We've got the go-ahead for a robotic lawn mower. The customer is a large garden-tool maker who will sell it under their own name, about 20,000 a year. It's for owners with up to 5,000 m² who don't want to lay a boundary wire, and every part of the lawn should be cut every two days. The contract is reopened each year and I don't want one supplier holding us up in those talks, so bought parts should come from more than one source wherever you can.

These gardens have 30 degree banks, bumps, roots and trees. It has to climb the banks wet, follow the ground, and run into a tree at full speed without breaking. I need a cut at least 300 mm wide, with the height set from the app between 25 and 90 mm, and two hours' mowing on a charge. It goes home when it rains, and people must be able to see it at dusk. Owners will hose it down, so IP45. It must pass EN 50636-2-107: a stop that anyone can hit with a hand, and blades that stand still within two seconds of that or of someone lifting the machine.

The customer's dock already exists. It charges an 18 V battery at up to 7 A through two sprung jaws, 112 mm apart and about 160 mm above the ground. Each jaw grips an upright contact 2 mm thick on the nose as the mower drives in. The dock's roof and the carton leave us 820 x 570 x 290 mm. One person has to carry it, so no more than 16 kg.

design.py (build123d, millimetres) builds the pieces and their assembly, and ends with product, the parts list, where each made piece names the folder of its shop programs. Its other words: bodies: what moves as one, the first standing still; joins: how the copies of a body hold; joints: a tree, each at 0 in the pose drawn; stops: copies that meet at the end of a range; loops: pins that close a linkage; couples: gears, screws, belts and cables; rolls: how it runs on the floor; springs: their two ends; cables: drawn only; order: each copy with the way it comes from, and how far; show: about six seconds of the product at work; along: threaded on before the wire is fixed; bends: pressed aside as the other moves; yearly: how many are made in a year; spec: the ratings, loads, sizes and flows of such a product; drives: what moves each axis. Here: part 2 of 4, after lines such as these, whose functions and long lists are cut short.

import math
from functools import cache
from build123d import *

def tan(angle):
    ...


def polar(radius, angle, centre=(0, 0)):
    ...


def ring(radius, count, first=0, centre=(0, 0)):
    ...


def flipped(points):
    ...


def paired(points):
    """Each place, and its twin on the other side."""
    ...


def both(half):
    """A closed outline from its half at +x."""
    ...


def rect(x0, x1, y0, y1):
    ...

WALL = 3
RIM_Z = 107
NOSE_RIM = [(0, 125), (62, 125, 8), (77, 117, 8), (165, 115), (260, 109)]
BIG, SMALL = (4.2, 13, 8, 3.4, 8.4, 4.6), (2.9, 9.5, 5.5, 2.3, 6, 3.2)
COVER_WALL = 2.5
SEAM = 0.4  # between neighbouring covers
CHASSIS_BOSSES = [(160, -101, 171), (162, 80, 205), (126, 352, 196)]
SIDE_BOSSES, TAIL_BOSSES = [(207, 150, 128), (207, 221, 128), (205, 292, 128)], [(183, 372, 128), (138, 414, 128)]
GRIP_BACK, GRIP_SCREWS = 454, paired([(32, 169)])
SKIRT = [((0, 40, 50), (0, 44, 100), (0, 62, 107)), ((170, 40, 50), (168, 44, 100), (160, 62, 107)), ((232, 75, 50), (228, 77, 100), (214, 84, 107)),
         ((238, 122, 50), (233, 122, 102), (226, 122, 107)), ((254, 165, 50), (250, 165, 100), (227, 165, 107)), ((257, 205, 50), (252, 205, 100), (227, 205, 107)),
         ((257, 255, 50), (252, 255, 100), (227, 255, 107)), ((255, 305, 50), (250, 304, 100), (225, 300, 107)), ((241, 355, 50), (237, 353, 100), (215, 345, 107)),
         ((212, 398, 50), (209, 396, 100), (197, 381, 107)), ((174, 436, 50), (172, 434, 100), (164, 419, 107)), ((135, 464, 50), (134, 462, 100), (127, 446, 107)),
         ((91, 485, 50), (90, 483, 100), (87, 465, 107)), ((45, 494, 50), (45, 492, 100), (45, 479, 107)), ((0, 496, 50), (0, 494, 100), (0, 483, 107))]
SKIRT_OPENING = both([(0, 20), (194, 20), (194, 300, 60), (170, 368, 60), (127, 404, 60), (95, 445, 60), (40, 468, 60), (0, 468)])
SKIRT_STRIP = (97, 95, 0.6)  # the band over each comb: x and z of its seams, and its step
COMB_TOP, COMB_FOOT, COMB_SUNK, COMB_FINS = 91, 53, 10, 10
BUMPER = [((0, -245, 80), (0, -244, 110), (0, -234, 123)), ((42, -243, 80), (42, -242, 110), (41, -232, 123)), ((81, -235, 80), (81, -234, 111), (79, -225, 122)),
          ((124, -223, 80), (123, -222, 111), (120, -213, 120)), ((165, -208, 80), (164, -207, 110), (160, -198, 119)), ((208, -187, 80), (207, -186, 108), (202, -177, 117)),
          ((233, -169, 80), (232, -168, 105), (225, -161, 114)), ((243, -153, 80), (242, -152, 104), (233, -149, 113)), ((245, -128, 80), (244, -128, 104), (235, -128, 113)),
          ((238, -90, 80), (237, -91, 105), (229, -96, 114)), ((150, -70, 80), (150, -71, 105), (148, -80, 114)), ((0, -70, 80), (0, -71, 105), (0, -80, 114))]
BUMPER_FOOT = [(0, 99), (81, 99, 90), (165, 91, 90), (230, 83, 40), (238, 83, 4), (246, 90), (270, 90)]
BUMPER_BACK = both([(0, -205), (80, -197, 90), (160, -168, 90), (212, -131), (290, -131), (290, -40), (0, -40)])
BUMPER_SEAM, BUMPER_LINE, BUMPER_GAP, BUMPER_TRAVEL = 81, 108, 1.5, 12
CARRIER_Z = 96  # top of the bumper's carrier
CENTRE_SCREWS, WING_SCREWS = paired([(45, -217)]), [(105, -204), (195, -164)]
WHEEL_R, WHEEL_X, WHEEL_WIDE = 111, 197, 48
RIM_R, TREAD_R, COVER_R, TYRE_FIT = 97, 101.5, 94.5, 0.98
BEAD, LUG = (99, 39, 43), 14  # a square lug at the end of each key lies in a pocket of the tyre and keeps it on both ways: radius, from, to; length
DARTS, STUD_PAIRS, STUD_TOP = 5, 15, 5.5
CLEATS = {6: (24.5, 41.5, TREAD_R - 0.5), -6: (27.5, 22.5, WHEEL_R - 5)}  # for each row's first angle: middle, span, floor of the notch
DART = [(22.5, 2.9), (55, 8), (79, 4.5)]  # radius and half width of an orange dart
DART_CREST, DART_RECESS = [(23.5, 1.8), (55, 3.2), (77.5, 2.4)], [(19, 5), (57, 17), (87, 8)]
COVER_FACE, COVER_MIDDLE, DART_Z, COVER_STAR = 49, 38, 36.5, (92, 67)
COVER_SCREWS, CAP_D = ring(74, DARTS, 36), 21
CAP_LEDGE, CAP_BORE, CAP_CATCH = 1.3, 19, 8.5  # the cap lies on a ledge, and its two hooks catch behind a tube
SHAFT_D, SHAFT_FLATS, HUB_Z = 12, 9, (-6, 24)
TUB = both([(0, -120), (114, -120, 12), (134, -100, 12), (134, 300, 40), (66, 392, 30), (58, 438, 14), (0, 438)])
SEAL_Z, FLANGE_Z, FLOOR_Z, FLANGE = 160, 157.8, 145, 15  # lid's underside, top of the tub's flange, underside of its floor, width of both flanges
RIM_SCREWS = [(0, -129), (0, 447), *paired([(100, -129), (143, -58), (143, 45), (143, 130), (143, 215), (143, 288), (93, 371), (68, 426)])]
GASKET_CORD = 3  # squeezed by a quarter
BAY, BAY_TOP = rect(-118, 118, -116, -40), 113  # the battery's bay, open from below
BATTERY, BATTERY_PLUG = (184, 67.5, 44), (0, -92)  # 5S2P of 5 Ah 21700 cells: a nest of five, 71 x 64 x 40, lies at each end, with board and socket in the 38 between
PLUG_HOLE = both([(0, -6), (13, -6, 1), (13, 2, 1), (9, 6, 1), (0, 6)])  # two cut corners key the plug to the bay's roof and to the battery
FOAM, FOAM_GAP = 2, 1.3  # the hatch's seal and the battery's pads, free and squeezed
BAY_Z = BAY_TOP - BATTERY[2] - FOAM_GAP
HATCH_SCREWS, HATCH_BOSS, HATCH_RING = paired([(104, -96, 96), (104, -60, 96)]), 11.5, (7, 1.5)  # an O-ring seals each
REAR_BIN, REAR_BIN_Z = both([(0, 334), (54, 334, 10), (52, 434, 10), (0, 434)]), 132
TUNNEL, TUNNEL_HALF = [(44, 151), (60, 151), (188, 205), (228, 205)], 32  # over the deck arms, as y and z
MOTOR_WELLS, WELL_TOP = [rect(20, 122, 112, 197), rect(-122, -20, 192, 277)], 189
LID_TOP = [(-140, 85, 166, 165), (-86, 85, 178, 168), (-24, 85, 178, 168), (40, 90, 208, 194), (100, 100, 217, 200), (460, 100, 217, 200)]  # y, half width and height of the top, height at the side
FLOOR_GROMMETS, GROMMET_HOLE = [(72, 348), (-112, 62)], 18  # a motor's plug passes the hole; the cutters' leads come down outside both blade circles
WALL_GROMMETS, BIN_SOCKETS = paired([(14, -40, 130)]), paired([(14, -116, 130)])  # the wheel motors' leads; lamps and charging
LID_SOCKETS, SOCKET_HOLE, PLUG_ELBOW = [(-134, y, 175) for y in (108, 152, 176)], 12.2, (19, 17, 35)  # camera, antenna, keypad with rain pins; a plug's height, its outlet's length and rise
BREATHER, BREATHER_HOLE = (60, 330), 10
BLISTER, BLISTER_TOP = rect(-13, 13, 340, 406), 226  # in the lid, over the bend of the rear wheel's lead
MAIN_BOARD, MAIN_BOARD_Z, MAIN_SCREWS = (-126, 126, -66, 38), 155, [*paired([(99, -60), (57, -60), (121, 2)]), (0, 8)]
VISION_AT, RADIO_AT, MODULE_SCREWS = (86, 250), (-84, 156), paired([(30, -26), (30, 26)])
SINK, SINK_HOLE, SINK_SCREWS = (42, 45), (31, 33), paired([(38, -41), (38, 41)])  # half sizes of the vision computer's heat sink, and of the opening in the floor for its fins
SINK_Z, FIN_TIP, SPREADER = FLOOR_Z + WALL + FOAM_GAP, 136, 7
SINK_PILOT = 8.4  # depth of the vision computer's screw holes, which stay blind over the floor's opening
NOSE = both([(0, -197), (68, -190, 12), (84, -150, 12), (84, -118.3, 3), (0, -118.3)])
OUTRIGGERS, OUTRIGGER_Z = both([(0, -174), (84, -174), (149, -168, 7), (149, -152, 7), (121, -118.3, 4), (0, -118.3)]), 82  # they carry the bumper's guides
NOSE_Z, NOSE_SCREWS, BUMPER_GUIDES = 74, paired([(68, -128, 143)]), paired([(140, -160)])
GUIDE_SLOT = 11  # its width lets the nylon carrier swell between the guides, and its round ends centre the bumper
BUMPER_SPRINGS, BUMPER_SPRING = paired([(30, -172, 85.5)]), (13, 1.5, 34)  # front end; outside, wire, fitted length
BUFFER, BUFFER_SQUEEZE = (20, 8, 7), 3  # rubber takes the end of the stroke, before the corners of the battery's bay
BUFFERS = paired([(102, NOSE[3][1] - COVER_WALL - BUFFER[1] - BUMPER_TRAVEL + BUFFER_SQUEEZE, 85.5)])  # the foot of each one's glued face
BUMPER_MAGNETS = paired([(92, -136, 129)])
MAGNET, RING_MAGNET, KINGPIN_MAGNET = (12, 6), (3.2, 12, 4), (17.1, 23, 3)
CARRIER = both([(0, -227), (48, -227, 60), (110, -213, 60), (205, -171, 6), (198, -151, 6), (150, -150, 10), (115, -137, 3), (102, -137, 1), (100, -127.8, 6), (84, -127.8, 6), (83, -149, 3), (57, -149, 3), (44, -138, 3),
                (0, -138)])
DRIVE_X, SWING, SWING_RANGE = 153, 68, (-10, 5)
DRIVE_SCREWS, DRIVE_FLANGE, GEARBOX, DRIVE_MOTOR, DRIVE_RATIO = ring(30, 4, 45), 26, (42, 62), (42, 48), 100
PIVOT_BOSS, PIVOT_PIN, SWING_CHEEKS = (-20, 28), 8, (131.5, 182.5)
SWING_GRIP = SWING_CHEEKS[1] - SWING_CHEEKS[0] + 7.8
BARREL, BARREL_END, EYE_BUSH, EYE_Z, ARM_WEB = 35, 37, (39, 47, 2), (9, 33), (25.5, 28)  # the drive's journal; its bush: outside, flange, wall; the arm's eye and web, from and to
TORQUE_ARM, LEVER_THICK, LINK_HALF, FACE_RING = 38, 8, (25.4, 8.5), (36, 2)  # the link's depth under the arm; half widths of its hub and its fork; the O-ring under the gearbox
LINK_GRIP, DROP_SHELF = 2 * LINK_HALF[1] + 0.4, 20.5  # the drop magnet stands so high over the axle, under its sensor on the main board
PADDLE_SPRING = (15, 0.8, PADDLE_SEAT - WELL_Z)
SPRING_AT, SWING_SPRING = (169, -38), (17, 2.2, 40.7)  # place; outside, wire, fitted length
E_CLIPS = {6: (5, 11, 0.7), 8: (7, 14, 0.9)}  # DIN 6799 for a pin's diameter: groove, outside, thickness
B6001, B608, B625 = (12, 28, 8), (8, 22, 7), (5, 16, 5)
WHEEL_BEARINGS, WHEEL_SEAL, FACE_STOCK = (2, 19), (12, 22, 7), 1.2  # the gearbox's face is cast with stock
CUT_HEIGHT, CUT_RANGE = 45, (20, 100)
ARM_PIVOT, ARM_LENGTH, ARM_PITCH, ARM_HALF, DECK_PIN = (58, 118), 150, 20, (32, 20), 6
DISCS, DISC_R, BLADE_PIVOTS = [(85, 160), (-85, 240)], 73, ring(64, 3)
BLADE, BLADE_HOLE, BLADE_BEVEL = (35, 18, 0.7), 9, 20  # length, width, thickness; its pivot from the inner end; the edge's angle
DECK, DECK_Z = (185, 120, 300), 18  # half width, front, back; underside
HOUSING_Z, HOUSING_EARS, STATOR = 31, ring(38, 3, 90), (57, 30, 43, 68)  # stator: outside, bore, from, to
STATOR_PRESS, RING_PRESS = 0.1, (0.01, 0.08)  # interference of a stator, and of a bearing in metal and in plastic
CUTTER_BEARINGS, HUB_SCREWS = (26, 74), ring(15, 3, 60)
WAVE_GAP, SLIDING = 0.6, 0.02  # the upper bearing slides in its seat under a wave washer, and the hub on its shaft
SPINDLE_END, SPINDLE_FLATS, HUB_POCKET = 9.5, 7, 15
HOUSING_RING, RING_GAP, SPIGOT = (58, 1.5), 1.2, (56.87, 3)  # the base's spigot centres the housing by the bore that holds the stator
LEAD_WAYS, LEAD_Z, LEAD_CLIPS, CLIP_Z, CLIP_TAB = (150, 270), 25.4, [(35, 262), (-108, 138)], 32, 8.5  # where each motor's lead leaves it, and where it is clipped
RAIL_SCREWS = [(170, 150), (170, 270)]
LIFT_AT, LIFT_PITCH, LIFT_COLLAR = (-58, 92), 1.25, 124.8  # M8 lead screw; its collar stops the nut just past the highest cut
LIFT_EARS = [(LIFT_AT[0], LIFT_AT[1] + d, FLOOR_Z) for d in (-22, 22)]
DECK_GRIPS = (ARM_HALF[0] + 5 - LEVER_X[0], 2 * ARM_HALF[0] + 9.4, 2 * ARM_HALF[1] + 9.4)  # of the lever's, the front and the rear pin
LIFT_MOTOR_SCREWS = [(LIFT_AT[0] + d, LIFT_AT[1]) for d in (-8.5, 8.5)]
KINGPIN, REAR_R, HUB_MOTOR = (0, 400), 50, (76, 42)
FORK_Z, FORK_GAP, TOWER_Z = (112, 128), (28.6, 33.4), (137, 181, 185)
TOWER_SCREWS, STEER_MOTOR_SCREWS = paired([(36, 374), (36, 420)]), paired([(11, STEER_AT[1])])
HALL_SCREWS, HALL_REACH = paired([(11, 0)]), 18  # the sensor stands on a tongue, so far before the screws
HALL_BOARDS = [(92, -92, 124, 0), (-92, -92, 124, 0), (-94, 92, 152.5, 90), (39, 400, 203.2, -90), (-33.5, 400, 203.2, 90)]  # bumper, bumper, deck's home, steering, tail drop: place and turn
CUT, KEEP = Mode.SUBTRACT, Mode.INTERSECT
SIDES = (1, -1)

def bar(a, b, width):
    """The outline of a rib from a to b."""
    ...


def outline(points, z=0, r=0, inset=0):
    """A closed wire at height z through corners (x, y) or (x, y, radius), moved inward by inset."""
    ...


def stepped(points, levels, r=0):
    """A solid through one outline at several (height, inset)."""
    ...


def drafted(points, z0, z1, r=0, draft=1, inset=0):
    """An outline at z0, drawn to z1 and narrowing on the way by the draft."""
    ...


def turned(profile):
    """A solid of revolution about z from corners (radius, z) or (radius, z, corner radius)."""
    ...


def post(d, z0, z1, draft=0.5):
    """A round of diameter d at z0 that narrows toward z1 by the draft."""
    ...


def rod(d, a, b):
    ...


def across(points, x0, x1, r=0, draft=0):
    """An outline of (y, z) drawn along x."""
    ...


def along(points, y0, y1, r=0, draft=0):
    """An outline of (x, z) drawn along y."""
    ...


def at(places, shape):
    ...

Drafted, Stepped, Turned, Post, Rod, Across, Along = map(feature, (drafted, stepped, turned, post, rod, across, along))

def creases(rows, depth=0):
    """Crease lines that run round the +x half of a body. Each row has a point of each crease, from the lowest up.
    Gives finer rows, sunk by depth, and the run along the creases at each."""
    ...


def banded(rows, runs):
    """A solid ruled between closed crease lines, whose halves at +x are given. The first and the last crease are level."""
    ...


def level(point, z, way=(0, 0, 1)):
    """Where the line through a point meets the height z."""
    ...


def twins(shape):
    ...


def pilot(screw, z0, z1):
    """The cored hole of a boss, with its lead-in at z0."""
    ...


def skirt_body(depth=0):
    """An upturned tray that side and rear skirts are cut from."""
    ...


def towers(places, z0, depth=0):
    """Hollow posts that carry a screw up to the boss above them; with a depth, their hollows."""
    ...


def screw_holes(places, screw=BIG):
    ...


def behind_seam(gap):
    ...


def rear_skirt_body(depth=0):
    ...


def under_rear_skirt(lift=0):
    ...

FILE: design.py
def comb():
    """A sunken wall under the shoulder, with upright fins before it."""
    shoulder = Edge.make_spline([(x, y, 0) for _, (x, y, _), _ in SKIRT[7:]])

    def place(run, sunk):
        p, way = shoulder.position_at(run, PositionMode.LENGTH), shoulder.tangent_at(run, PositionMode.LENGTH)
        return (p.X - way.Y * sunk, p.Y + way.X * sunk)

    runs = [64 + 20 * k for k in range(COMB_FINS)]
    path = [14, 38, *runs, runs[-1] + 12, runs[-1] + 24]
    wall = [place(s, COMB_SUNK) for s in path] + [place(s, COMB_SUNK + 2) for s in path[::-1]]
    fins = [Solid.make_loft([outline(bar(place(s, COMB_SUNK + 1), place(s, sunk), thick), z) for z, sunk, thick in ((COMB_FOOT + 0.5, 2.8, 1.6), (COMB_TOP - 1, 1.6, 2.3), (104, 1.3, 2.5))], ruled=True) for s in runs]
    return drafted(wall, COMB_FOOT, 105, draft=-0.5).fuse(*fins).cut(drafted(rect(150, 300, 280, 400), COMB_TOP + 4, 110, draft=0) - behind_seam(0.1))


def make_rear_skirt():
    with BuildPart() as skirt:
        add(rear_skirt_body())
        add(behind_seam(SEAM / 2), mode=KEEP)
        add(rear_skirt_body(COVER_WALL).fuse(under_rear_skirt()).cut(*twins(comb())), mode=CUT)
        add(twins(comb() & skirt_body(COVER_WALL - 0.8)))
        x, z, step = SKIRT_STRIP
        add(twins(drafted(rect(x, 300, 280, 520), z, RIM_Z + 1, draft=0) - skirt_body(step) - towers(TAIL_BOSSES, RIM_Z - 1)), mode=CUT)  # the band's seams are steps
        add([drafted(SKIRT_OPENING, 20, 110, draft=0) - towers(paired(TAIL_BOSSES), 90), *screw_holes(paired(TAIL_BOSSES))], mode=CUT)
    return skirt.part


@cache
def bumper_body(depth=0):
    rows, runs = creases(BUMPER, depth)
    body = banded([(level(foot, 70 - depth, edge - foot), edge, level(top, 128, top - edge)) for foot, edge, top in rows], runs)
    return body & along(both([(260, 40), *((x - BUMPER_GAP / 2 - depth / 4, z - BUMPER_GAP - depth, *r) for x, z, *r in NOSE_RIM[:0:-1])]), -300, -50)


def under_bumper(lift=0):
    return along(both([(270, 30), *((x, z + lift, *r) for x, z, *r in BUMPER_FOOT[:0:-1])]), -330, -40)


def bumper_piece(x0, x1, screws):
    room = bumper_body(COVER_WALL).fuse(under_bumper())
    with BuildPart() as piece:
        add(bumper_body())
        Drafted(rect(x0, x1, -300, -100), 60, 140, draft=0, mode=KEEP)
        add([room, drafted(BUMPER_BACK, 60, 140, draft=0)], mode=CUT)
        for x, y in screws:
            top = max(p.Z for p, _ in bumper_body().find_intersection_points(Axis((x, y, 0), (0, 0, 1))))
            for s in SIDES:  # two ribs tie the boss to the face
                add(drafted(bar((x + s * 1.7, y - 2.5), (x + s * 25, y - 38), 1.3), CARRIER_Z + 4, 130, draft=-0.5) & bumper_body(1.8))
            with Locations((x, y)):
                Post(BIG[4], CARRIER_Z, top - 1.2, -0.5)
                add(pilot(BIG, CARRIER_Z, top - 2.4), mode=CUT)
    return piece.part


def make_bumper_centre():
    with BuildPart() as centre:
        add(bumper_piece(SEAM / 2 - BUMPER_SEAM, BUMPER_SEAM - SEAM / 2, CENTRE_SCREWS))
        add(drafted(rect(-90, 90, -260, -220), BUMPER_LINE, 130, draft=0) - Pos(0, 0.6, 0.1) * bumper_body(), mode=CUT)  # the seam across its face is a step
    return centre.part


def make_bumper_wing(side=1):
    wing = bumper_piece(BUMPER_SEAM + SEAM / 2, 300, WING_SCREWS)
    return wing if side > 0 else wing.mirror(Plane.YZ)


def dart(rows, grow=0):
    half = [(rows[0][0] - grow, rows[0][1] + grow), *((r, w + grow) for r, w in rows[1:-1]), (rows[-1][0] + grow, rows[-1][1] + grow)]
    return [(r, -w) for r, w in half] + half[::-1]


def flats(d, across_flats, z0, z1):
    """A round with two flats."""
    return post(d, z0, z1, 0) & drafted(rect(-d, d, -across_flats / 2, across_flats / 2), z0, z1, draft=0)


def dart_body(depth=0):
    """A hollow boss on the wheel's web, whose ridged top shows through the cover."""
    foot, top = dart(DART, 0.5 - depth), dart(DART, -0.3 - depth)
    crest = dart(DART_CREST)
    return Solid.make_loft([outline(foot, 1 - 2 * depth), outline(top, DART_Z - depth), *([] if depth else [outline(crest, DART_Z + 1.6)])], ruled=True)


def tyre_key(play=0, size=1):
    """A rib on the rim that drives the tyre, and its lug."""
    root, crest, r, (low, high) = size * (RIM_R - 4), size * (RIM_R - 0.1), size * BEAD[0], BEAD[1:]
    lug = turned([(root, low), (r + play, low), (r + play - 0.1, high), (root, high)]) & drafted(rect(0, r + 1, -LUG / 2, LUG / 2), low, high, inset=-play)
    return drafted(rect(root, crest, -2, 2), low + 0.2, -play, inset=-play).fuse(lug)


def make_wheel_body():
    seat = RIM_R - 1.5
    with BuildPart() as wheel:
        Turned([(0, HUB_Z[0]), (0, HUB_Z[1]), (10, HUB_Z[1]), (10.3, 3), (seat - 4, 3), (seat - 3, 44.5), (COVER_R + 0.3, 45), (COVER_R + 0.5, WHEEL_WIDE), (RIM_R, WHEEL_WIDE), (RIM_R + 0.1, BEAD[1]),
                (seat + 0.3, BEAD[1]), (seat - 0.7, 0), (10.3, 0), (10.1, HUB_Z[0])])
        with PolarLocations(0, DARTS):
            add(dart_body())
            add(dart_body(2), mode=CUT)
        with PolarLocations(0, DARTS, 36):  # ribs and screw bosses
            Drafted(rect(9, 69, -1.2, 1.2), 2, 20)
            Drafted(rect(79, seat - 2, -1.2, 1.2), 2, 30, draft=0.7)
        with PolarLocations(0, DARTS):
            Drafted(rect(DART[2][0] - 1, seat - 2, -1.2, 1.2), 2, 28, draft=0.7)
        with Locations(*COVER_SCREWS):
            Post(12.5, 2, 30, 1)
            Post(7.6, -1, 27.5, 1, mode=CUT)
            Post(SMALL[5], 27, 31, 0, mode=CUT)
        with PolarLocations(0, STUD_PAIRS):
            add(tyre_key())
        add(flats(SHAFT_D + 0.1, SHAFT_FLATS + 0.1, HUB_Z[0] - 1, HUB_Z[1] + 1), mode=CUT)
    return wheel.part


def notch(middle, span, floor, half=10):
    """The gap that parts a cleat into two studs."""
    lean = span / 2 - STUD_TOP - (WHEEL_R - floor) * tan(12)
    edge = [(floor, lean), (WHEEL_R, span / 2 - STUD_TOP), (2 * WHEEL_R, span / 2 - STUD_TOP)]
    return along([(r, middle - z) for r, z in edge] + [(r, middle + z) for r, z in edge[::-1]], -half, half)


def cleat(middle, span, floor):
    """A tapered bar across the tread at +x."""
    sections = [Plane.YZ * Pos(0, middle) * outline(rect(-a, a, -b, b), r, 1.6) for r, a, b in ((TREAD_R - 2, 5.4, span / 2 + 2.4), (WHEEL_R - 0.1, 2.8, span / 2))]
    return Solid.make_loft(sections, ruled=True) - notch(middle, span, floor)


def make_tyre():
    """Its bore is 2 % under the rim, which stretches it."""
    seat, step = TYRE_FIT * (RIM_R - 1.5), TYRE_FIT * RIM_R
    with BuildPart() as tyre:
        Turned([(seat - 0.7, 0), (TREAD_R - 1, 0, 1.5), (TREAD_R, 8, 40), (TREAD_R, 44, 20), (TREAD_R - 0.4, WHEEL_WIDE + 0.5, 1.5), (RIM_R + 0.1, WHEEL_WIDE + 0.5), (RIM_R, WHEEL_WIDE - 0.3),
                (step, WHEEL_WIDE - 1.5), (step, BEAD[1]), (seat + 0.3, BEAD[1])])
        with PolarLocations(0, STUD_PAIRS):
            add(tyre_key(0.02, TYRE_FIT), mode=CUT)
        for first, sizes in CLEATS.items():
            with PolarLocations(0, STUD_PAIRS, first):
                add(cleat(*sizes))
    return tyre.part


def cover_body(depth=0):
    """The cover's face: flat at the rim, falling in a star of ten facets and a step to a sunken pentagon, with a bevelled recess round each dart."""
    face = COVER_FACE - depth
    disc = turned([(0, 30), (COVER_R - depth, 30), (COVER_R - depth, face - 1), (COVER_R - 1 - depth, face), (0, face)])
    star = lambda tip, valley: [p for pair in zip(ring(tip, DARTS), ring(valley, DARTS, 180 / DARTS)) for p in pair]
    dish = Solid.make_loft([outline(star(r + depth / 3, 0.82 * (r + depth / 3)), z - depth) for r, z in ((19, COVER_MIDDLE), (21, COVER_MIDDLE + 2))] + [outline(star(*COVER_STAR), face + 0.5)], ruled=True)
    recess = Solid.make_loft([outline(dart(DART, 0.1 + 0.7 * depth), DART_Z - 0.5 - depth), outline(dart(DART_RECESS, 0.7 * depth), face + 0.6)], ruled=True)
    return disc.cut(dish, *(Rot(0, 0, 360 / DARTS * k) * recess for k in range(DARTS)))


def make_wheel_cover():
    with BuildPart() as cover:
        add(cover_body())
        add([cover_body(2.2), post(2 * COVER_R + 2, 29, 45, 0) - post(2 * COVER_R - 7, 28, 46, 0), post(2 * COVER_R, 28, DART_Z - 2.4, 0)], mode=CUT)
        with PolarLocations(0, DARTS):
            Drafted(dart(DART, 0.1), 30, DART_Z, draft=0, mode=CUT)
        with Locations(*COVER_SCREWS):
            Post(SMALL[4], 30, COVER_FACE - 1.5, -0.5)
            add(pilot(SMALL, 30, COVER_FACE - 3), mode=CUT)
        Post(CAP_BORE + 3.6, COVER_MIDDLE - CAP_CATCH, COVER_MIDDLE - 1, -1)
        Post(CAP_D, COVER_MIDDLE - CAP_LEDGE, 45, 0, mode=CUT)
        Post(CAP_BORE, COVER_MIDDLE - CAP_CATCH, 45, -0.5, mode=CUT)
    return cover.part


def make_hub_cap():
    """Its hooks go in with 13 N and are prised out with 35."""
    r, leg, barb = CAP_D / 2 - 0.15, CAP_BORE / 2 - 0.15, CAP_BORE / 2 + 0.5
    with BuildPart() as cap:
        Turned([(leg - 1.3, -1), (leg, -1), (leg, 0.1 - CAP_CATCH), (barb, -0.45 - CAP_CATCH), (barb, -0.8 - CAP_CATCH), (leg - 0.2, -2.5 - CAP_CATCH), (leg - 1.1, -2.5 - CAP_CATCH)])
        Drafted(rect(-15, 15, -3, 3), 0, -15, mode=KEEP)
        Turned([(0, 0.4), (r - 0.5, 0.4), (r - 0.05, 0), (r, -CAP_LEDGE), (0, -CAP_LEDGE)])
    return cap.part


# ---------------------------------------------------------------- chassis
def hall_screws(board):
    x, y, z, turn = board
    return [(*polar(dx, turn, (x, y)), z) for dx, _ in HALL_SCREWS]


def module_screws():
    return [(x + dx, y + dy, z) for (x, y), z in ((VISION_AT, SINK_Z + WALL + SPREADER), (RADIO_AT, MAIN_BOARD_Z)) for dx, dy in MODULE_SCREWS]


def sink_screws():
    return [(VISION_AT[0] + dx, VISION_AT[1] + dy, SINK_Z) for dx, dy in SINK_SCREWS]


def centred(half, grow=0):
    return rect(-half[0] - grow, half[0] + grow, -half[1] - grow, half[1] + grow)


def standing(screw, places, floor, deep):
    """Bosses that stand on a floor or hang from it, and their cored holes."""
    way = lambda z: math.copysign(deep, floor - z)
    return [Pos(x, y) * post(screw[4], z, floor, -0.5) for x, y, z in places], [Pos(x, y) * pilot(screw, z, z + way(z)) for x, y, z in places]


def tub_body(depth=0):
    """The tub from outside: a tray with a bin at each end."""
    sink = lambda points, z, r=0: stepped(points, [(FLANGE_Z + depth, depth - depth * tan(1)), (z + depth, depth + (FLANGE_Z - z - depth) * tan(1))], r)
    return sink(TUB, FLOOR_Z).fuse(sink(BAY, BAY_TOP, 14), sink(REAR_BIN, REAR_BIN_Z))


def humps(wall=0):
    """The hollows under the tub that deck arms and cutter motors rise into, and those under the steering tower's posts; with a wall, their roofs."""
    (y0, z0), (y1, _), (y2, z2), (y3, _) = TUNNEL
    start = 1 if wall else -1
    slope = across([(y0 - 9, 130), (y0 - 9, z0 + wall), (y1 - wall / 5, z0 + wall), (y2 - wall / 5, z2 + wall), (y3 + 9, z2 + wall), (y3 + 9, 130)], -60, 60)
    tunnel = drafted(rect(-TUNNEL_HALF, TUNNEL_HALF, y0, y3), FLOOR_Z + start, 215, 2, 0.7, -wall) & slope
    wells = [drafted(well, FLOOR_Z + start, WELL_TOP + wall, 30, 1, -wall) for well in MOTOR_WELLS]
    return [tunnel, *wells, *at(TOWER_SCREWS, post(8.6 + 2 * wall, TOWER_Z[1] - 17 + wall, REAR_BIN_Z + start, -1))]

def tub_holes():
    """The cross holes, which are drilled in a jig: diameter, from, to."""
    pivots = [(PIVOT_PIN + 0.1, (s * 192, -SWING, z), (s * 124, -SWING, z)) for s in SIDES for z in (WHEEL_R, WHEEL_R - TORQUE_ARM)]
    pivots += [(DECK_PIN, (s * 42, ARM_PIVOT[0], ARM_PIVOT[1] + k), (s * 28, ARM_PIVOT[0], ARM_PIVOT[1] + k)) for s in SIDES for k in (0, ARM_PITCH)]
    return pivots + [(d, (x, y + 2 * way, z), (x, y - 11 * way, z)) for d, places, way in ((GROMMET_HOLE, WALL_GROMMETS, 1), (SOCKET_HOLE, BIN_SOCKETS, -1)) for x, y, z in places]


def tub_ears():
    """The plates beside the flange: over each swing arm, and under each post that carries the shell."""
    swing = [(131, -110), (176, -110, 8), (187, -88, 6), (187, -22, 4), (140, -18)]
    ears = [swing, [(140, 60), (173, 68, 9), (173, 92, 9), (140, 100)], [(118, 320), (141, 346, 9), (127, 367, 9), (96, 350)]]
    return [drafted(e, FLANGE_Z, FLANGE_Z - WALL, draft=2) for ear in ears for e in (ear, flipped(ear))]


def make_tub(drilled=True):
    under = FLANGE_Z - WALL
    inner, outer = SWING_CHEEKS
    cheek = lambda y, z, top: across([(y - 20, top), (y - 12, z - 11, 11), (y + 12, z - 11, 11), (y + 19, top)], 0, 200)
    link = WHEEL_R - TORQUE_ARM
    over_bay, over_floor = ([(x, y, MAIN_BOARD_Z) for x, y in MAIN_SCREWS if way * (y - BAY[2][1]) > 0] for way in (-1, 1))
    bosses, pilots = [], []
    for screw, places, floor, deep in (((*BIG[:4], HATCH_BOSS), HATCH_SCREWS, BAY_TOP + 1, 15), (BIG, NOSE_SCREWS, under + 1, 13), (SMALL, sink_screws(), FLOOR_Z + 2, 7.5),
                                       (BIG, [(*p, TOWER_Z[1]) for p in TOWER_SCREWS], TOWER_Z[1] - 15, 13), (SMALL, over_floor + module_screws()[4:] + hall_screws(HALL_BOARDS[2]), FLOOR_Z + 2, 8.6),
                                       (SMALL, over_bay + hall_screws(HALL_BOARDS[0]) + hall_screws(HALL_BOARDS[1]), BAY_TOP + 2, 8.6), (BIG, [(*p, SEAL_Z) for p in RIM_SCREWS], 146, 15)):
        more = standing(screw, places, floor, deep)
        bosses, pilots = bosses + more[0], pilots + more[1]
    with BuildPart() as tub:
        add([tub_body(), drafted(TUB, FLANGE_Z, under, draft=2, inset=-FLANGE), *tub_ears()])
        add(stepped(TUB, [(FLANGE_Z - 0.5, -3.9), (SEAL_Z, -3.7)]))
        add([tub_body(WALL), stepped(TUB, [(FLANGE_Z, -2.3), (SEAL_Z + 1, -2.5)]) - stepped(TUB, [(FLANGE_Z - 1, 1.6), (SEAL_Z + 2, 1.8)])], mode=CUT)  # the room, and the gasket's groove
        add(humps(WALL))
        add(humps(), mode=CUT)
        add(drafted(BAY, BAY_TOP + 1, BAY_Z + FOAM_GAP, 14, 0.6, 0.85) - drafted(BAY, BAY_TOP + 2, BAY_Z - 1, 14, -0.5, 4.1))
        add(towers(paired(CHASSIS_BOSSES), under + 1))
        for s in SIDES:  # cheeks for the swing arm, the web that stops its fall, a beam and a frame round the spring's guide, and cheeks for the deck arms
            side = (lambda shape: shape) if s > 0 else (lambda shape: shape.mirror(Plane.YZ))
            cheeks = [drafted(rect(x, x + 4.3, -95, -45), link - 12, top, draft=-0.5, inset=0.8) & cheek(-SWING, link, top) for x, top in ((inner - 3.9, FLOOR_Z + 1), (outer - 0.4, under + 1))]
            deck = drafted(rect(32.4, 36.3, 30, 85), 104, FLOOR_Z + 1, draft=-0.5, inset=0.2) & cheek(*ARM_PIVOT, FLOOR_Z + 1)
            web = drafted(rect(116, outer + 2, -88, -85.6), WHEEL_R + 7.4, FLOOR_Z + 1, draft=-0.5).fuse(drafted(rect(133, outer + 2, -88.24, -85.36), FLOOR_Z + 1, under + 1, draft=-0.5))
            beam = drafted(rect(115.4, outer + 2, -50.4, -48.2), 112, under + 1, draft=-0.5) & along([(110, 112.5), (136, 112.5), (151, 131), (190, 131), (190, 160), (133, 160), (133, FLOOR_Z + 1), (110, FLOOR_Z + 1)], -60, -40)
            frame = [drafted(rib, FLOOR_Z + 1.5, under + 1, draft=-0.5) for rib in (rect(133, outer + 2, -28, -25.6), rect(outer - 0.6, outer + 1.8, -49, -27))]
            add([side(p) for p in (*cheeks, deck, web, beam, *frame, Pos(*SPRING_AT) * post(10.8, WHEEL_R + 6.2, under + 1, -1))])
        with Locations(KINGPIN):
            Turned([(20.6, REAR_BIN_Z + 2), (20.8, TOWER_Z[0]), (22.2, TOWER_Z[0]), (22.4, TOWER_Z[0] + 4), (24, TOWER_Z[0] + 4), (24.3, REAR_BIN_Z + 2)])
        with Locations((*LIFT_AT, FLOOR_Z + WALL)):  # squeezes an O-ring round the lift motor by a fifth
            Turned([(14.08, -1), (14.14, 3.4), (14.7, 4), (16.2, 4), (16.3, -1)])
        add(bosses + at(LIFT_EARS, post(BIG[4] + 0.3, 1, 13)) + at([(x, y, FLOOR_Z) for x, y, _ in sink_screws() + hall_screws(HALL_BOARDS[2])], post(SMALL[4], 1, -4.5, 1)))  # no pilot goes through the floor
        pilots += at(LIFT_EARS, pilot(BIG, 0, 11.5))
        holes = [*pilots, *towers(paired(CHASSIS_BOSSES), under + 5, WALL), *screw_holes(paired(CHASSIS_BOSSES)), *at(paired([SPRING_AT]), post(5.4, WHEEL_R + 9, FLANGE_Z + 1, -1))]
        holes += at(FLOOR_GROMMETS, post(GROMMET_HOLE, FLOOR_Z - 1, FLOOR_Z + 4, 0)) + at([BATTERY_PLUG], drafted(PLUG_HOLE, BAY_TOP - 1, BAY_TOP + 4, draft=0))
        holes += at([VISION_AT], drafted(centred(SINK_HOLE), FLOOR_Z - 1, FLOOR_Z + 4, 4))
        holes += at(LIFT_MOTOR_SCREWS, post(3.3, FLOOR_Z - 1, FLOOR_Z + 4, 0)) + [Pos(*LIFT_AT) * post(7.2, FLOOR_Z - 1, FLOOR_Z + 4, 0), Pos(*KINGPIN) * post(32, REAR_BIN_Z - 1, REAR_BIN_Z + 4, 0)]
        add(holes, mode=CUT)
        if drilled:
            add([rod(*hole) for hole in tub_holes()], mode=CUT)
    return tub.part


@cache
def lid_body(depth=0):
    sections = []
    for y, half, top, side in LID_TOP:
        corners = [(150, 140), (150, side - 15 * (top - side) / (135 - half) - 1.1 * depth), (half - depth / 5, top - depth)]
        sections.append(Plane.XZ * outline(both(corners), -y))
    return Solid.make_loft(sections, ruled=True) & stepped(TUB, [(SEAL_Z - depth, depth - depth * tan(1)), (230, depth + 70 * tan(1))])


def lid_holes():
    """For the sockets; they are drilled in a jig."""
    return [(SOCKET_HOLE, (x - 2, y, z), (x + 9, y, z)) for x, y, z in LID_SOCKETS]


def make_lid(drilled=True):
    wall, top = TUB[len(TUB) // 2][1], LID_TOP[-1][2]
    with BuildPart() as lid:
        add([lid_body(), drafted(TUB, SEAL_Z, SEAL_Z + WALL, draft=2, inset=-FLANGE)])
        Drafted(BLISTER, top - 1, BLISTER_TOP, 10, 5)
        add([Plane.XZ * Pos(x, z) * post(BIG[4], -GRIP_BACK, 2 - wall, -0.5) for x, z in GRIP_SCREWS])
        add(lid_body(WALL), mode=CUT)
        Drafted(BLISTER, top - WALL - 1, BLISTER_TOP - COVER_WALL, 10, 5, COVER_WALL, mode=CUT)
        add([Plane.XZ * Pos(x, z) * pilot(BIG, -GRIP_BACK, 0.6 - wall) for x, z in GRIP_SCREWS], mode=CUT)
        add(screw_holes([(*p, SEAL_Z + WALL) for p in RIM_SCREWS]), mode=CUT)
        with Locations((*BREATHER, top)):
            Post(BREATHER_HOLE, -WALL - 1, 1, 0, mode=CUT)
        if drilled:
            add([rod(*hole) for hole in lid_holes()], mode=CUT)
    return lid.part


def make_heat_sink(drilled=True):
    """Shuts an opening in the tub's floor: the vision computer lies on it, and its fins stand in the discs' draught. z as in the mower."""
    top = SINK_Z + WALL
    with BuildPart() as sink:
        Drafted(centred(SINK), SINK_Z, top, 4, 2)
        with GridLocations(7, 1, 9, 1):
            Drafted(centred((1.3, SINK_HOLE[1] - 2.5)), SINK_Z + 1, FIN_TIP, 1.2, 1.5)
        with Locations(*MODULE_SCREWS):
            Post(6.5, top + SPREADER, top - 1, -1.5)
            if drilled:
                Post(2.4, top + SPREADER + 1, top + SPREADER - SINK_PILOT, 0, mode=CUT)
        with Locations(*SINK_SCREWS):
            Post(SMALL[5] + 0.1, SINK_Z - 0.5, top + 1, -2, mode=CUT)
    return sink.part


def make_sink_seal():
    with BuildPart() as seal:
        Drafted(centred(SINK_HOLE, 4.5), 0, FOAM, 9, 0)
        Drafted(centred(SINK_HOLE, 0.5), 0, FOAM, 5, 0, mode=CUT)
    return seal.part


def make_gasket():
    """Silicone cord, joined to a ring."""
    path = outline(TUB, (FLANGE_Z + SEAL_Z) / 2, inset=-0.35)
    with BuildPart() as gasket:
        with BuildSketch(Plane(path @ 0, z_dir=path % 0)):
            Circle(GASKET_CORD / 2)
        sweep(path=path, is_frenet=False)
    return gasket.part


def make_hatch_seal():
    with BuildPart() as seal:
        Drafted(BAY, 0, FOAM, 14, 0, 1.4)
        Drafted(BAY, 0, FOAM, 14, 0, 3.7, mode=CUT)
    return seal.part


def make_battery_pad():
    with BuildPart() as pad:
        Drafted(rect(-6, 6, -25, 25), 0, FOAM, 2, 0)
    return pad.part


def make_hatch():
    with BuildPart() as hatch:
        Drafted(BAY, BAY_Z, BAY_Z - COVER_WALL, 14, 1, 1.3)
        with BuildPart():  # a lip at each end finds the bay, and a wall stops the battery
            Drafted(BAY, BAY_Z - 1, BAY_Z + 3, 14, 2, 3.9)
            Drafted(BAY, BAY_Z - 2, BAY_Z + 4, 14, -2, 5.9, mode=CUT)
            Drafted(rect(-BATTERY[0] / 2 - 1, BATTERY[0] / 2 + 1, -200, 0), 60, 80, draft=0, mode=CUT)
        for s in SIDES:
            Drafted(rect(s * (BATTERY[0] / 2 + 0.1), s * (BATTERY[0] / 2 + 2.1), BAY[0][1] + 4.5, BAY[2][1] - 4.5), BAY_Z - 1, BAY_Z + 14, draft=0.5)
        for y, s in ((BAY[0][1], -1), (BAY[2][1], 1)):  # an upstand outside each long wall keeps the hatch flat against its seal
            Drafted(rect(-103, 103, y - s * 3, y + s * 1.7), BAY_Z, BAY_Z - COVER_WALL)
            Drafted(rect(-103, 103, y - s * 0.7, y + s * 1.7), BAY_Z, BAY_Z + 14)
        add(towers(HATCH_SCREWS, BAY_Z - 1))
        add([*towers(HATCH_SCREWS, BAY_Z, COVER_WALL), *screw_holes(HATCH_SCREWS)], mode=CUT)
        with Locations(*HATCH_SCREWS):
            Turned(rect(HATCH_RING[0] / 2 - 0.2, HATCH_RING[0] / 2 + HATCH_RING[1] + 0.3, -0.77 * HATCH_RING[1], 1), mode=CUT)
    return hatch.part


def nose_body(depth=0):
    rim = CARRIER_Z - 3.5
    chin = across([(-215, rim + 9), (-215, rim + depth), (-172 + depth / 3, NOSE_Z + depth), (-100, NOSE_Z + depth), (-100, rim + 9)], -100, 100)
    tray = stepped(NOSE, [(rim + depth, depth), (NOSE_Z - 2, depth + 0.4)]) & chin
    return tray.fuse(stepped(OUTRIGGERS, [(rim + depth, depth), (OUTRIGGER_Z + depth, depth + 0.4 * (rim - OUTRIGGER_Z) / (rim - NOSE_Z + 2))]) - drafted(rect(-70, 70, -200, -100), 60, 120, draft=0))


def make_nose_frame():
    rest = CARRIER_Z - 3
    (d, _, length), (guide_x, guide_y) = BUMPER_SPRING, BUMPER_GUIDES[0]
    ribs = [rect(66.9, 69.1, -195, -110), rect(46.9, 49.1, -200, -110), rect(48, guide_x, guide_y - 1.1, guide_y + 1.1), rect(guide_x - 1.1, guide_x + 1.1, -180, -130), rect(82.9, 85.1, -180, -110)]
    with BuildPart() as frame:
        add([nose_body(), Pos(0, -158) * post(32, NOSE_Z + 1, NOSE_Z - 4, 10)])
        add([nose_body(COVER_WALL), Pos(0, -158) * post(27, NOSE_Z + 3, NOSE_Z - 1.5, 10), Pos(0, -158) * post(5, NOSE_Z - 5, NOSE_Z, 0)], mode=CUT)  # with drains
        add(at(paired([(120, -150, OUTRIGGER_Z), (110, -165, OUTRIGGER_Z)]), post(4, -1, COVER_WALL + 1, 0)), mode=CUT)
        add(towers(NOSE_SCREWS, NOSE_Z + 1))
        for points in (rect(-84, 84, -129.1, -126.9), *ribs, *map(flipped, ribs)):  # the carrier slides on ribs
            add(drafted(points, rest, NOSE_Z, draft=-0.5) & nose_body(1))
        for x, _, _ in BUFFERS:  # pads behind each buffer butt against a corner of the battery's bay
            for dx in (-8, 0):
                pad = x + math.copysign(1, x) * dx
                Drafted(rect(pad - 1.2, pad + 1.2, BAY[0][1] - 3.5, BAY[0][1] + 0.7), rest - 0.5, OUTRIGGER_Z + 1)
        for x, y, z in NOSE_SCREWS:  # a gusset inside each post
            s = -math.copysign(1, x)
            add(drafted(rect(x, x + s * 20, y - 0.9, y + 0.9), z - 5, rest - 3, draft=-0.5) & along([(x, rest - 4), (x + s * 19, rest - 4), (x + s * 18, rest + 6), (x + s * 6, z - 6), (x, z - 6)], y - 5, y + 5))
        for x, y, z in BUMPER_SPRINGS:  # each spring lies on a rib, between two fences, against a wall
            Drafted(rect(x - d / 2 - 2.5, x + d / 2 + 2.5, y + length, y + length + 2.4), rest - 1, NOSE_Z + 1, draft=-0.5)
            Drafted(rect(x - 0.8, x + 0.8, y + 2, y + length + 1), z - d / 2 - 0.1, NOSE_Z + 1, draft=-0.5)
            for fence in (x - d / 2 - 1.5, x + d / 2 + 1.5):
                Drafted(rect(fence - 0.9, fence + 0.9, y + 2, y + length + 1), rest - 1.5, NOSE_Z + 1, draft=-0.5)
        with Locations(*BUMPER_GUIDES):
            Post(BIG[4], CARRIER_Z + 0.3, OUTRIGGER_Z + 1, -0.5)
            add(pilot(BIG, CARRIER_Z + 0.3, OUTRIGGER_Z + 1.5), mode=CUT)
        add([*towers(NOSE_SCREWS, NOSE_Z + 3, COVER_WALL), *screw_holes(NOSE_SCREWS)], mode=CUT)
    return frame.part


def make_bumper_carrier():
    under = CARRIER_Z - 3
    with BuildPart() as carrier:
        Drafted(CARRIER, under, CARRIER_Z, draft=1)
        for points in ([(0, -186), (84, -186), (142, -184), (186, -160)], [(0, -205), (70, -204), (92, -190)], [(0, -156), (96, -156), (124, -166)]):
            for a, b in zip(points, points[1:]):
                for rib in (bar(a, b, 2), flipped(bar(a, b, 2))):
                    Drafted(rib, CARRIER_Z - 1, CARRIER_Z + 7)
            with Locations(points[0], *paired(points[1:-1])):
                Post(3, CARRIER_Z - 1, CARRIER_Z + 7.5, 1)
        for x, y, z in BUMPER_SPRINGS:
            Drafted(rect(x - 6.5, x + 6.5, y - 2.6, y), z - 4, under + 1, draft=-0.5)
        for x, y, z in BUFFERS:
            Drafted(rect(x - BUFFER[0] / 2, x + BUFFER[0] / 2, y - 2.8, y - 0.05), z, under + 1, draft=-0.5)
        for x in (-78, 0, 78):  # the three small fins under the nose
            Drafted(rect(x - 0.9, x + 0.9, -219, -209.6), under + 1, under - 4, draft=2)
        for x, y, z in BUMPER_MAGNETS:
            with Locations((x, y)):
                Post(MAGNET[0] + 3, z, under + 1, -0.5)
                Post(MAGNET[0] + 0.1, z - MAGNET[1], z + 1, -0.5, mode=CUT)
                Post(MAGNET[0] - 2, z, CARRIER_Z, mode=CUT)
        for x, y in BUMPER_GUIDES:
            with BuildSketch(Plane.XY.offset(under - 1)):
                with Locations((x, y - BUMPER_TRAVEL / 2)):
                    SlotOverall(BUMPER_TRAVEL + BIG[4] + 0.1, GUIDE_SLOT, rotation=90)
            extrude(amount=5, mode=CUT)
        add(screw_holes([(*p, CARRIER_Z) for p in CENTRE_SCREWS + paired(WING_SCREWS)]), mode=CUT)
    return carrier.part


def make_buffer():
    wide, deep, high = BUFFER
    with BuildPart() as pad:
        Drafted(rect(-wide / 2, wide / 2, 0, deep), 0, high, draft=0)
    return pad.part


# ---------------------------------------------------------------- front drives
def drive_flange():
    return [(x, y, 6) for x, y in rect(-DRIVE_FLANGE, DRIVE_FLANGE, -DRIVE_FLANGE, DRIVE_FLANGE)]


def bore(d, z0, z1, lead=0.5):
    """A machined hole from z0, with its lead-in."""
    way = math.copysign(1, z1 - z0)
    return turned([(0, z0 - way * 0.01), (d / 2 + lead + 0.01, z0 - way * 0.01), (d / 2, z0 + way * lead), (d / 2, z1), (0, z1)])


def make_drive_housing(machined=True):
    """One casting for both sides: flange for the gearbox, barrel for the wheel's bearings, and at +x the lever for the link."""
    seat, r, stock = WHEEL_BEARINGS[1] + B6001[2], BARREL / 2 - 0.025, FACE_STOCK
    shoulder = EYE_Z[0] - EYE_BUSH[2]
    with BuildPart() as housing:
        Drafted(drive_flange(), -stock, shoulder, draft=2)
        Drafted([(20, -12), (TORQUE_ARM, -6), (TORQUE_ARM, 6), (20, 12)], -stock, shoulder, draft=2)
        Turned([(0, 1), (r + 0.9, 1), (r + 0.3, BARREL_END - 1.3), (r - 1, BARREL_END), (0, BARREL_END)])
        with Locations((TORQUE_ARM, 0)):
            Post(14, -stock, LEVER_THICK, 2)
        Turned([(0, -2), (13.6, -2), (12.9, seat - 0.4), (10.6, seat - 0.4), (10.1, BARREL_END + 1), (0, BARREL_END + 1)], mode=CUT)
        if machined:
            Post(120, -2, 0, 0, mode=CUT)
            Turned(rect(r, r + 5, shoulder, BARREL_END + 1), mode=CUT)
            Turned(rect(BARREL / 2 - 1, r + 1, EYE_Z[1] + 0.1, EYE_Z[1] + 1.7), mode=CUT)  # for a DIN 471 circlip
            Turned(rect(FACE_RING[0] / 2 - 0.25, FACE_RING[0] / 2 + 2.25, -1, 0.77 * FACE_RING[1]), mode=CUT)
            add([bore(B6001[1], 0, seat), post(WHEEL_SEAL[1], seat - 1, BARREL_END + 1, 0), Pos(TORQUE_ARM, 0) * bore(DECK_PIN, 0, LEVER_THICK + 1), *at(DRIVE_SCREWS, post(4, -1, 8, 0))], mode=CUT)
    return housing.part


def make_swing_arm(machined=True):
    """One casting for both sides: an eye for the drive, and a T-section out to the pivot, whose tail meets the lower stop."""
    (low, high), (inner, outer), (web, face), r = PIVOT_BOSS, EYE_Z, ARM_WEB, EYE_BUSH[0] / 2
    with BuildPart() as arm:
        Turned([(0, inner), (r + 3.5, inner), (r + 4, web), (r + 3.8, outer), (0, outer)])
        Drafted([(14, -17), (SWING, -8.5), (SWING, 8.5), (14, 17)], web, face, draft=2)
        Drafted(rect(r, SWING, -3.2, 3.2), web, inner + 0.5, 1.5)
        Drafted(rect(r + 5, SWING + 23, -3.3, 3.3), web, inner - 1.5, 1.5)
        Drafted(rect(SWING, SWING + 23, -3.3, 3.3), web, face - 1, 1.5)
        with Locations((SWING, 0)):
            Turned([(0, low), (8, low, 0.8), (9, web), (8.9, high, 0.8), (0, high)])
            Turned([(0, low - 1), (4.6, low - 1), (3.7, 4), (4.6, high + 1), (0, high + 1)], mode=CUT)
        Turned([(0, inner - 1), (r - 0.3, inner - 1), (r - 0.8, web), (r - 0.5, outer + 1), (0, outer + 1)], mode=CUT)
        if machined:
            add([bore(EYE_BUSH[0], inner, outer + 1), Pos(SWING, 0) * bore(10, low, high + 1)], mode=CUT)
    return arm.part


def link_cores(side):
    """The tapered pins that core the link's hub and fork from one side."""
    return [Plane.YZ * Pos(y, 0) * post(d - 0.3, side * (half + 1), 0) for y, d, half in zip((0, SWING), (PIVOT_PIN, DECK_PIN), LINK_HALF)]


def link_eyes():
    return [(d + SLIDING, (half + 1, y, 0), (-half - 4, y, 0)) for y, d, half in zip((0, SWING), (PIVOT_PIN, DECK_PIN), LINK_HALF)]


def make_torque_link(reamed=True):
    """A tube between the tub's cheeks, two rails on a web, and a fork over the drive's lever; 395 N at peak torque. Origin on its front pin."""
    hub, fork = LINK_HALF
    with BuildPart() as link:
        for way in SIDES:
            Drafted(both([(16, 0), (fork - 0.6, SWING - 12)]), 0, way * 1.5, draft=2)
            Drafted(rect(-fork + 1, fork - 1, SWING - 14, SWING - 10), 0, way * 5.3)
            for s in SIDES:
                Drafted(bar((s * 15, 2), (s * (fork - 2.2), SWING - 12), 3.6), 0, way * 5.5)
                Drafted(rect(s * 3, s * (fork - 0.1), SWING - 14, SWING), 0, way * 5.4)
        for y, d, half in ((0, 14.5, hub), (SWING, 13, fork)):
            Rod(d, (-half, y, 0), (half, y, 0))
        for way in SIDES:
            Drafted(rect(-LEVER_THICK / 2 - 0.2, LEVER_THICK / 2 + 0.2, SWING - 11, SWING + 9), 0, way * 8, draft=-0.5, mode=CUT)
        add([rod(*eye) for eye in link_eyes()] if reamed else link_cores(1) + link_cores(-1), mode=CUT)
    return link.part


def make_motor_cover():
    """z from its flange, toward the middle of the mower."""
    deep = GEARBOX[1] + DRIVE_MOTOR[1] + 2
    with BuildPart() as cover:
        Drafted(drive_flange(), 0, 3.5, draft=2)
        Turned([(0, 1), (25.2, 1), (24.1, deep + 2.5, 3), (0, deep + 2.5)])
        Turned([(0, -1), (23.4, -1), (22.65, 0.6), (21.6, deep, 1), (0, deep)], mode=CUT)
        Post(GROMMET_HOLE, deep - 1, deep + 3, 0, mode=CUT)
        with Locations(*DRIVE_SCREWS):
            Post(4.5, -1, 4, 0, mode=CUT)
        shelf, tip, r = DROP_SHELF, deep + 3 + MAGNET[0], MAGNET[0] / 2 + 0.2  # for the magnet that tells when the wheel drops
        Drafted([(-r - 1.5, shelf + 1.6), (-r - 1.5, shelf - 2.2), (r + 1.5, shelf - 2.2), (r + 1.5, shelf + 1.6), (r, shelf + 1.6), (r, shelf), (-r, shelf), (-r, shelf + 1.6)], deep + 0.5, tip + 0.5, draft=0.5)
    return cover.part


def make_wheel_shaft():
    r, (low, high), hub = SHAFT_D / 2, WHEEL_BEARINGS, WHEEL_X - DRIVE_X + HUB_Z[0]
    end = WHEEL_X - DRIVE_X + HUB_Z[1]
    with BuildPart() as shaft:
        Turned([(0, -12), (r - 0.6, -12), (r, -11.4), (r, low + B6001[2]), (8, low + B6001[2]), (8, high), (r, high), (r, end - 0.6), (r - 0.6, end), (0, end)])
        for z0, z1 in ((-13, 0), (hub, end + 1)):
            for s in SIDES:
                Drafted(rect(-9, 9, s * SHAFT_FLATS / 2, s * 9), z0, z1, draft=0, mode=CUT)
        Turned([(0, end + 1), (3, end + 1), (3, end - 15), (2.5, end - 15), (2.5, end - 18), (0, end - 19.5)], mode=CUT)
    return shaft.part


def clevis_pin(d, grip):
    """A headed pin that points to -z, with the groove for an E-clip at grip from its head."""
    r, (groove, _, thick) = d / 2 - 0.02, E_CLIPS[d]
    with BuildPart() as pin:
        Turned([(0, 2), (r + 2, 2, 0.5), (r + 2, 0), (r, 0), (r, -grip), (groove / 2, -grip), (groove / 2, -grip - thick - 0.05), (r, -grip - thick - 0.05), (r, -grip - 2.4), (r - 0.6, -grip - 3), (0, -grip - 3)])
    return pin.part


def make_swing_pin():
    return clevis_pin(PIVOT_PIN, SWING_GRIP)


def make_link_pin():
    return clevis_pin(DECK_PIN, LINK_GRIP)


def make_front_pin():
    return clevis_pin(DECK_PIN, DECK_GRIPS[1])


def make_lever_pin():
    return clevis_pin(DECK_PIN, DECK_GRIPS[0])


def make_rear_pin():
    return clevis_pin(DECK_PIN, DECK_GRIPS[2])


def coil(outer, wire, length):
    with BuildPart() as spring:
        Turned(rect(outer / 2 - wire, outer / 2, 0, length))
    return spring.part


def make_swing_spring():
    return coil(*SWING_SPRING)


def make_bumper_spring():
    return coil(*BUMPER_SPRING)


def make_paddle_spring():
    return coil(*PADDLE_SPRING)


# ---------------------------------------------------------------- cutting deck
def arm_cores(side):
    """The tapered pins that core both eyes from one side."""
    return [Plane.YZ * Pos(y, 0) * post(5.7, side * (half + 1), 0) for y, half in zip((0, ARM_LENGTH), ARM_HALF)]


def arm_eyes():
    return [(DECK_PIN + SLIDING, (half + 1, y, 0), (-half - 4, y, 0)) for y, half in zip((0, ARM_LENGTH), ARM_HALF)]


def make_deck_arm(reamed=True):
    """Upper and lower arm alike: a tube at each end, two rails and crossed ribs on a middle web. Origin on the front pivot."""
    front, rear = ARM_HALF
    plan = both([(front - 1, 0), (rear - 1, ARM_LENGTH)])
    ribs = [bar((s * (front - 2.6), 3), (s * (rear - 2.6), ARM_LENGTH - 3), 3.2) for s in SIDES] + [bar((s * (front - 4), 3), (-s * (rear - 4), ARM_LENGTH - 3), 2.2) for s in SIDES]
    with BuildPart() as arm:
        for way in SIDES:
            Drafted(plan, 0, way * 1.4, draft=2, inset=0.6)
            for rib in ribs:
                Drafted(rib, 0, way * 6.9)
        for y, half in zip((0, ARM_LENGTH), ARM_HALF):
            Rod(13.8, (-half, y, 0), (half, y, 0))
        add([rod(*eye) for eye in arm_eyes()] if reamed else arm_cores(1) + arm_cores(-1), mode=CUT)
    return arm.part


def post_holes():
    y, z = ARM_PIVOT[0] + ARM_LENGTH, ARM_PIVOT[1] - CUT_HEIGHT
    return [(DECK_PIN, (s * 28, y, z + k), (s * 18, y, z + k)) for s in SIDES for k in (0, ARM_PITCH)]


def housing_screws():
    return [(x + dx, y + dy, HOUSING_Z - WALL) for x, y in DISCS for dx, dy in HOUSING_EARS]


def clip_screws():
    return [(x + CLIP_TAB, y, CLIP_Z) for x, y in LEAD_CLIPS]


def make_deck(machined=True):
    half, front, back = DECK
    top, y = DECK_Z + 3, ARM_PIVOT[0] + ARM_LENGTH
    plan = [(-half, front), (-62, front, 8), (-52, front + 9, 8), (-14, front + 9, 8), (-4, front, 8), *rect(-half, half, front, back)[1:]]  # with a bay for the lift lever
    head, inner = ARM_PIVOT[1] - CUT_HEIGHT + ARM_PITCH + 8, ARM_HALF[1] + 0.5
    ribs = [rect(-half + 1, half - 1, at_y - 1, at_y + 1) for at_y in (160, 220, 260)] + [rect(x - 1, x + 1, front - 1, back + 1) for x in (-150, -23, 23, 150)]
    with BuildPart() as deck:
        Drafted(plan, DECK_Z, DECK_Z + 12, 14)
        add(drafted(plan, top, DECK_Z + 13, 14, -1, 3).cut(*(drafted(rib, top - 1, DECK_Z + 11) for rib in ribs)), mode=CUT)
        Drafted(rect(-30, 33, front - 1, front + 14), DECK_Z + 7, DECK_Z + 14, draft=-5, mode=CUT)  # the rim dips under the lower arm
        for centre, way in zip(DISCS, LEAD_WAYS):  # a collar round each motor, open for its lead
            with Locations(Location(centre, way)):
                Post(70, top - 1, HOUSING_Z - WALL - 1, 1)
                Post(92, HOUSING_Z - WALL - 1, HOUSING_Z, -5, mode=CUT)
                Turned([(0, DECK_Z - 1), (31.9, DECK_Z - 1), (32.2, HOUSING_Z), (0, HOUSING_Z)], mode=CUT)
                Drafted(rect(28, 40, -8, 8), top, HOUSING_Z, draft=-2, mode=CUT)
        with BuildPart():  # the post: two cheeks, a back and two gussets
            Drafted(rect(-inner - 4.2, inner + 4.2, y - 11, y + 12.5), top - 1, head, draft=0.5)
            Drafted(rect(-inner + 0.1, inner - 0.1, y - 20, y + 8.6), top, head + 1, draft=-0.5, mode=CUT)
        for s in SIDES:
            add(drafted(rect(s * (inner + 2), s * 46, y - 1.4, y + 1.4), top - 1, 62, draft=0.5) & along([(0, 10), (s * 45, 10), (s * 22, 54), (0, 54)], y - 5, y + 5))
        bosses, pilots = (a + b for a, b in zip(standing(BIG, housing_screws(), top - 1, 10.5), standing(SMALL, clip_screws(), top - 1, 11)))
        add([*bosses, *at(paired(RAIL_SCREWS), post(BIG[4], DECK_Z + 12, top - 1, -0.5))])
        add([*pilots, *at(paired(RAIL_SCREWS), pilot(BIG, DECK_Z, DECK_Z + 10.8))], mode=CUT)
        if machined:
            add([rod(*hole) for hole in post_holes()], mode=CUT)
    return deck.part


def ski(lift):
    half = (DECK[2] - DECK[1]) / 2 + 2
    return across([(-half - 9, DECK_Z + 9), (-half - 9, 14 + lift), (-half + 26, -8 + lift, 50), (half - 26, -8 + lift, 50), (half + 9, 14 + lift), (half + 9, DECK_Z + 9)], -40, 40)


def make_guard_rail():
    """A skid beside the blades, with turned-up ends; origin at the middle of the deck's edge."""
    half = (DECK[2] - DECK[1]) / 2 + 2
    with BuildPart() as rail:
        Along([(-22, DECK_Z - 3), (-22, DECK_Z), (-0.2, DECK_Z), (0.3, -12), (-2.6, -12), (-3.1, DECK_Z - 3)], -half, half)
        add(drafted(rect(-1, 7, -half, half), -12, DECK_Z, draft=0) - ski(2.8))
        add(ski(0), mode=KEEP)
        add(screw_holes([(x - DECK[0], y - (DECK[1] + DECK[2]) / 2, DECK_Z) for x, y in RAIL_SCREWS]), mode=CUT)
    return rail.part


def cutter_ear():
    return [(26, -9), (43.5, -5.5, 5), (43.5, 5.5, 5), (26, 9)]


def lead_notch():
    """The way out of a cutter's base for its lead, at +x."""
    return drafted(rect(25, 60, -5, 5), DECK_Z + 3, HOUSING_Z + 6, draft=-2)

def make_cutter_base(machined=True):
    """The motor's lower end: its bearing seat and the spigot for the housing are cut in one set-up, so that both bearings line up."""
    floor, seat, ear, stock = DECK_Z + 3, CUTTER_BEARINGS[0], HOUSING_Z - WALL, 0.4
    r, top, ring_r = SPIGOT[0] / 2, HOUSING_Z + SPIGOT[1], (B608[1] - RING_PRESS[0]) / 2
    with BuildPart() as base:
        Turned([(0, DECK_Z), (31.3, DECK_Z, 1), (31.6, ear), (31.5, HOUSING_Z - RING_GAP), (0, HOUSING_Z - RING_GAP)])
        with PolarLocations(0, 3, 90):
            Drafted(cutter_ear(), ear, HOUSING_Z + stock, draft=1.5)
        Turned(rect(0, 31.3, HOUSING_Z - RING_GAP, top), mode=CUT)
        Turned([(0, ear), (29, ear), (28.9, HOUSING_Z + stock), (r + 0.3, top - 1), (r - 0.7, top), (0, top)])
        Turned([(14.3, floor), (26.2, floor), (26.5, top + 1), (0, top + 1), (0, seat + B608[2]), (14, seat + B608[2])], mode=CUT)
        Turned([(0, DECK_Z - 1), (11.3, DECK_Z - 1), (11, seat - 2.5), (7.6, seat - 2.5), (7.6, seat + stock), (ring_r - 0.6, seat + stock), (ring_r - 0.4, top), (0, top)], mode=CUT)
        add([Rot(0, 0, LEAD_WAYS[1]) * lead_notch(), *screw_holes([(*p, HOUSING_Z + stock) for p in HOUSING_EARS])], mode=CUT)
        if machined:
            Turned(rect(r, r + 16, HOUSING_Z, top + 1), mode=CUT)
            add(bore(2 * ring_r, seat + B608[2], seat), mode=CUT)
    return base.part


def make_cutter_housing(machined=True):
    d, _, _, shoulder = STATOR
    seat = CUTTER_BEARINGS[1] + B608[2] + WAVE_GAP
    with BuildPart() as housing:
        Turned([(0, HOUSING_Z), (31.8, HOUSING_Z), (30.6, shoulder + 6, 4), (14.5, shoulder + 7.5), (14, seat + 3, 1.5), (0, seat + 3)])
        with PolarLocations(0, 3, 90):
            Drafted(cutter_ear(), HOUSING_Z, HOUSING_Z + 3, draft=3)
        Turned([(0, HOUSING_Z - 1), (28.2, HOUSING_Z - 1), (27.5, shoulder - 0.4), (27, shoulder - 0.4), (26.8, shoulder + 3, 1), (10.7, shoulder + 4.5), (10.4, seat - 0.4), (7.6, seat - 0.4), (7.4, seat + 1), (0, seat + 1)], mode=CUT)
        add(screw_holes([(*p, HOUSING_Z + 3) for p in HOUSING_EARS]), mode=CUT)
        if machined:
            add([bore(d - STATOR_PRESS, HOUSING_Z, shoulder), post(B608[1] + SLIDING, shoulder, seat, 0)], mode=CUT)
    return housing.part


def make_cutter_shaft():
    r, (low, high), end, top = B608[0] / 2, CUTTER_BEARINGS, SPINDLE_END, CUTTER_BEARINGS[1] + B608[2]
    hub = r - SLIDING / 2
    with BuildPart() as shaft:
        Turned([(0, end), (r - 0.5, end), (hub, end + 0.5), (hub, low - 1), (r, low - 1), (r, low + B608[2]), (5.015, low + B608[2]), (5.015, high), (r, high), (r, top - 0.5), (r - 0.5, top), (0, top)])
        for s in SIDES:
            Drafted(rect(-9, 9, s * SPINDLE_FLATS / 2, s * 9), end - 1, HUB_POCKET + 0.5, draft=0, mode=CUT)
        Turned([(0, end - 1), (2, end - 1), (2, end + 8), (1.65, end + 8), (1.65, end + 10), (0, end + 11)], mode=CUT)
    return shaft.part


def make_disc_hub(machined=True):
    """Driven by the shaft's flats and screwed against the lower bearing."""
    with BuildPart() as hub:
        Turned([(0, 9), (6.7, 9), (6.9, 12), (21, 12), (20.8, 17, 0.8), (7.4, 17), (7.1, 22), (5.9, 22.6), (5.7, CUTTER_BEARINGS[0]), (0, CUTTER_BEARINGS[0])])
        pocket = post(B608[0] + 0.4, 8, HUB_POCKET, 0.7) & drafted(rect(-9, 9, -SPINDLE_FLATS / 2 - 0.13, SPINDLE_FLATS / 2 + 0.13), 8, HUB_POCKET, draft=0.7)
        add([pocket, post(6.4, HUB_POCKET - 1, 27, -1)], mode=CUT)
        Drafted(rect(20.5, 25, -8, 8), 11, 18, draft=-1.5, mode=CUT)  # a flat for the gate
        if machined:
            add([bore(B608[0], CUTTER_BEARINGS[0], HUB_POCKET, 0.3), turned([(0, HUB_POCKET - 2), (3.9, HUB_POCKET - 0.6), (3.9, HUB_POCKET), (0, HUB_POCKET)]), *at(HUB_SCREWS, post(4, 11, 18, 0))], mode=CUT)
    return hub.part


def make_disc():
    with BuildPart() as disc:
        Turned([(7, 9), (26, 9, 6), (50, 1.2, 10), (DISC_R - 1, 1.2), (DISC_R, 4.5), (DISC_R, 6), (DISC_R - 1.8, 6), (DISC_R - 2.6, 4), (50.6, 4, 8), (26.6, 12, 8), (7, 12)])
        with Locations(*BLADE_PIVOTS):
            Post(10.5, 10.4, 3, -1)
            Post(5, 0, 8.8, 0, mode=CUT)
        with Locations(*HUB_SCREWS):
            Post(4.5, 8, 13, 0, mode=CUT)
    return disc.part


def make_blade(ground=True):
    """Origin at its pivot; both long edges are ground."""
    length, width, thick = BLADE
    with BuildPart() as blade:
        Drafted(rect(-BLADE_HOLE, length - BLADE_HOLE, -width / 2, width / 2), 0, thick, draft=0)
        if ground:
            for s in SIDES:
                Across([(s * width / 2, 0), (s * (width / 2 - 1 / tan(BLADE_BEVEL)), 1), (s * width / 2, 1)], -20, 40, mode=CUT)
        Post(6, -1, 2, 0, mode=CUT)
    return blade.part
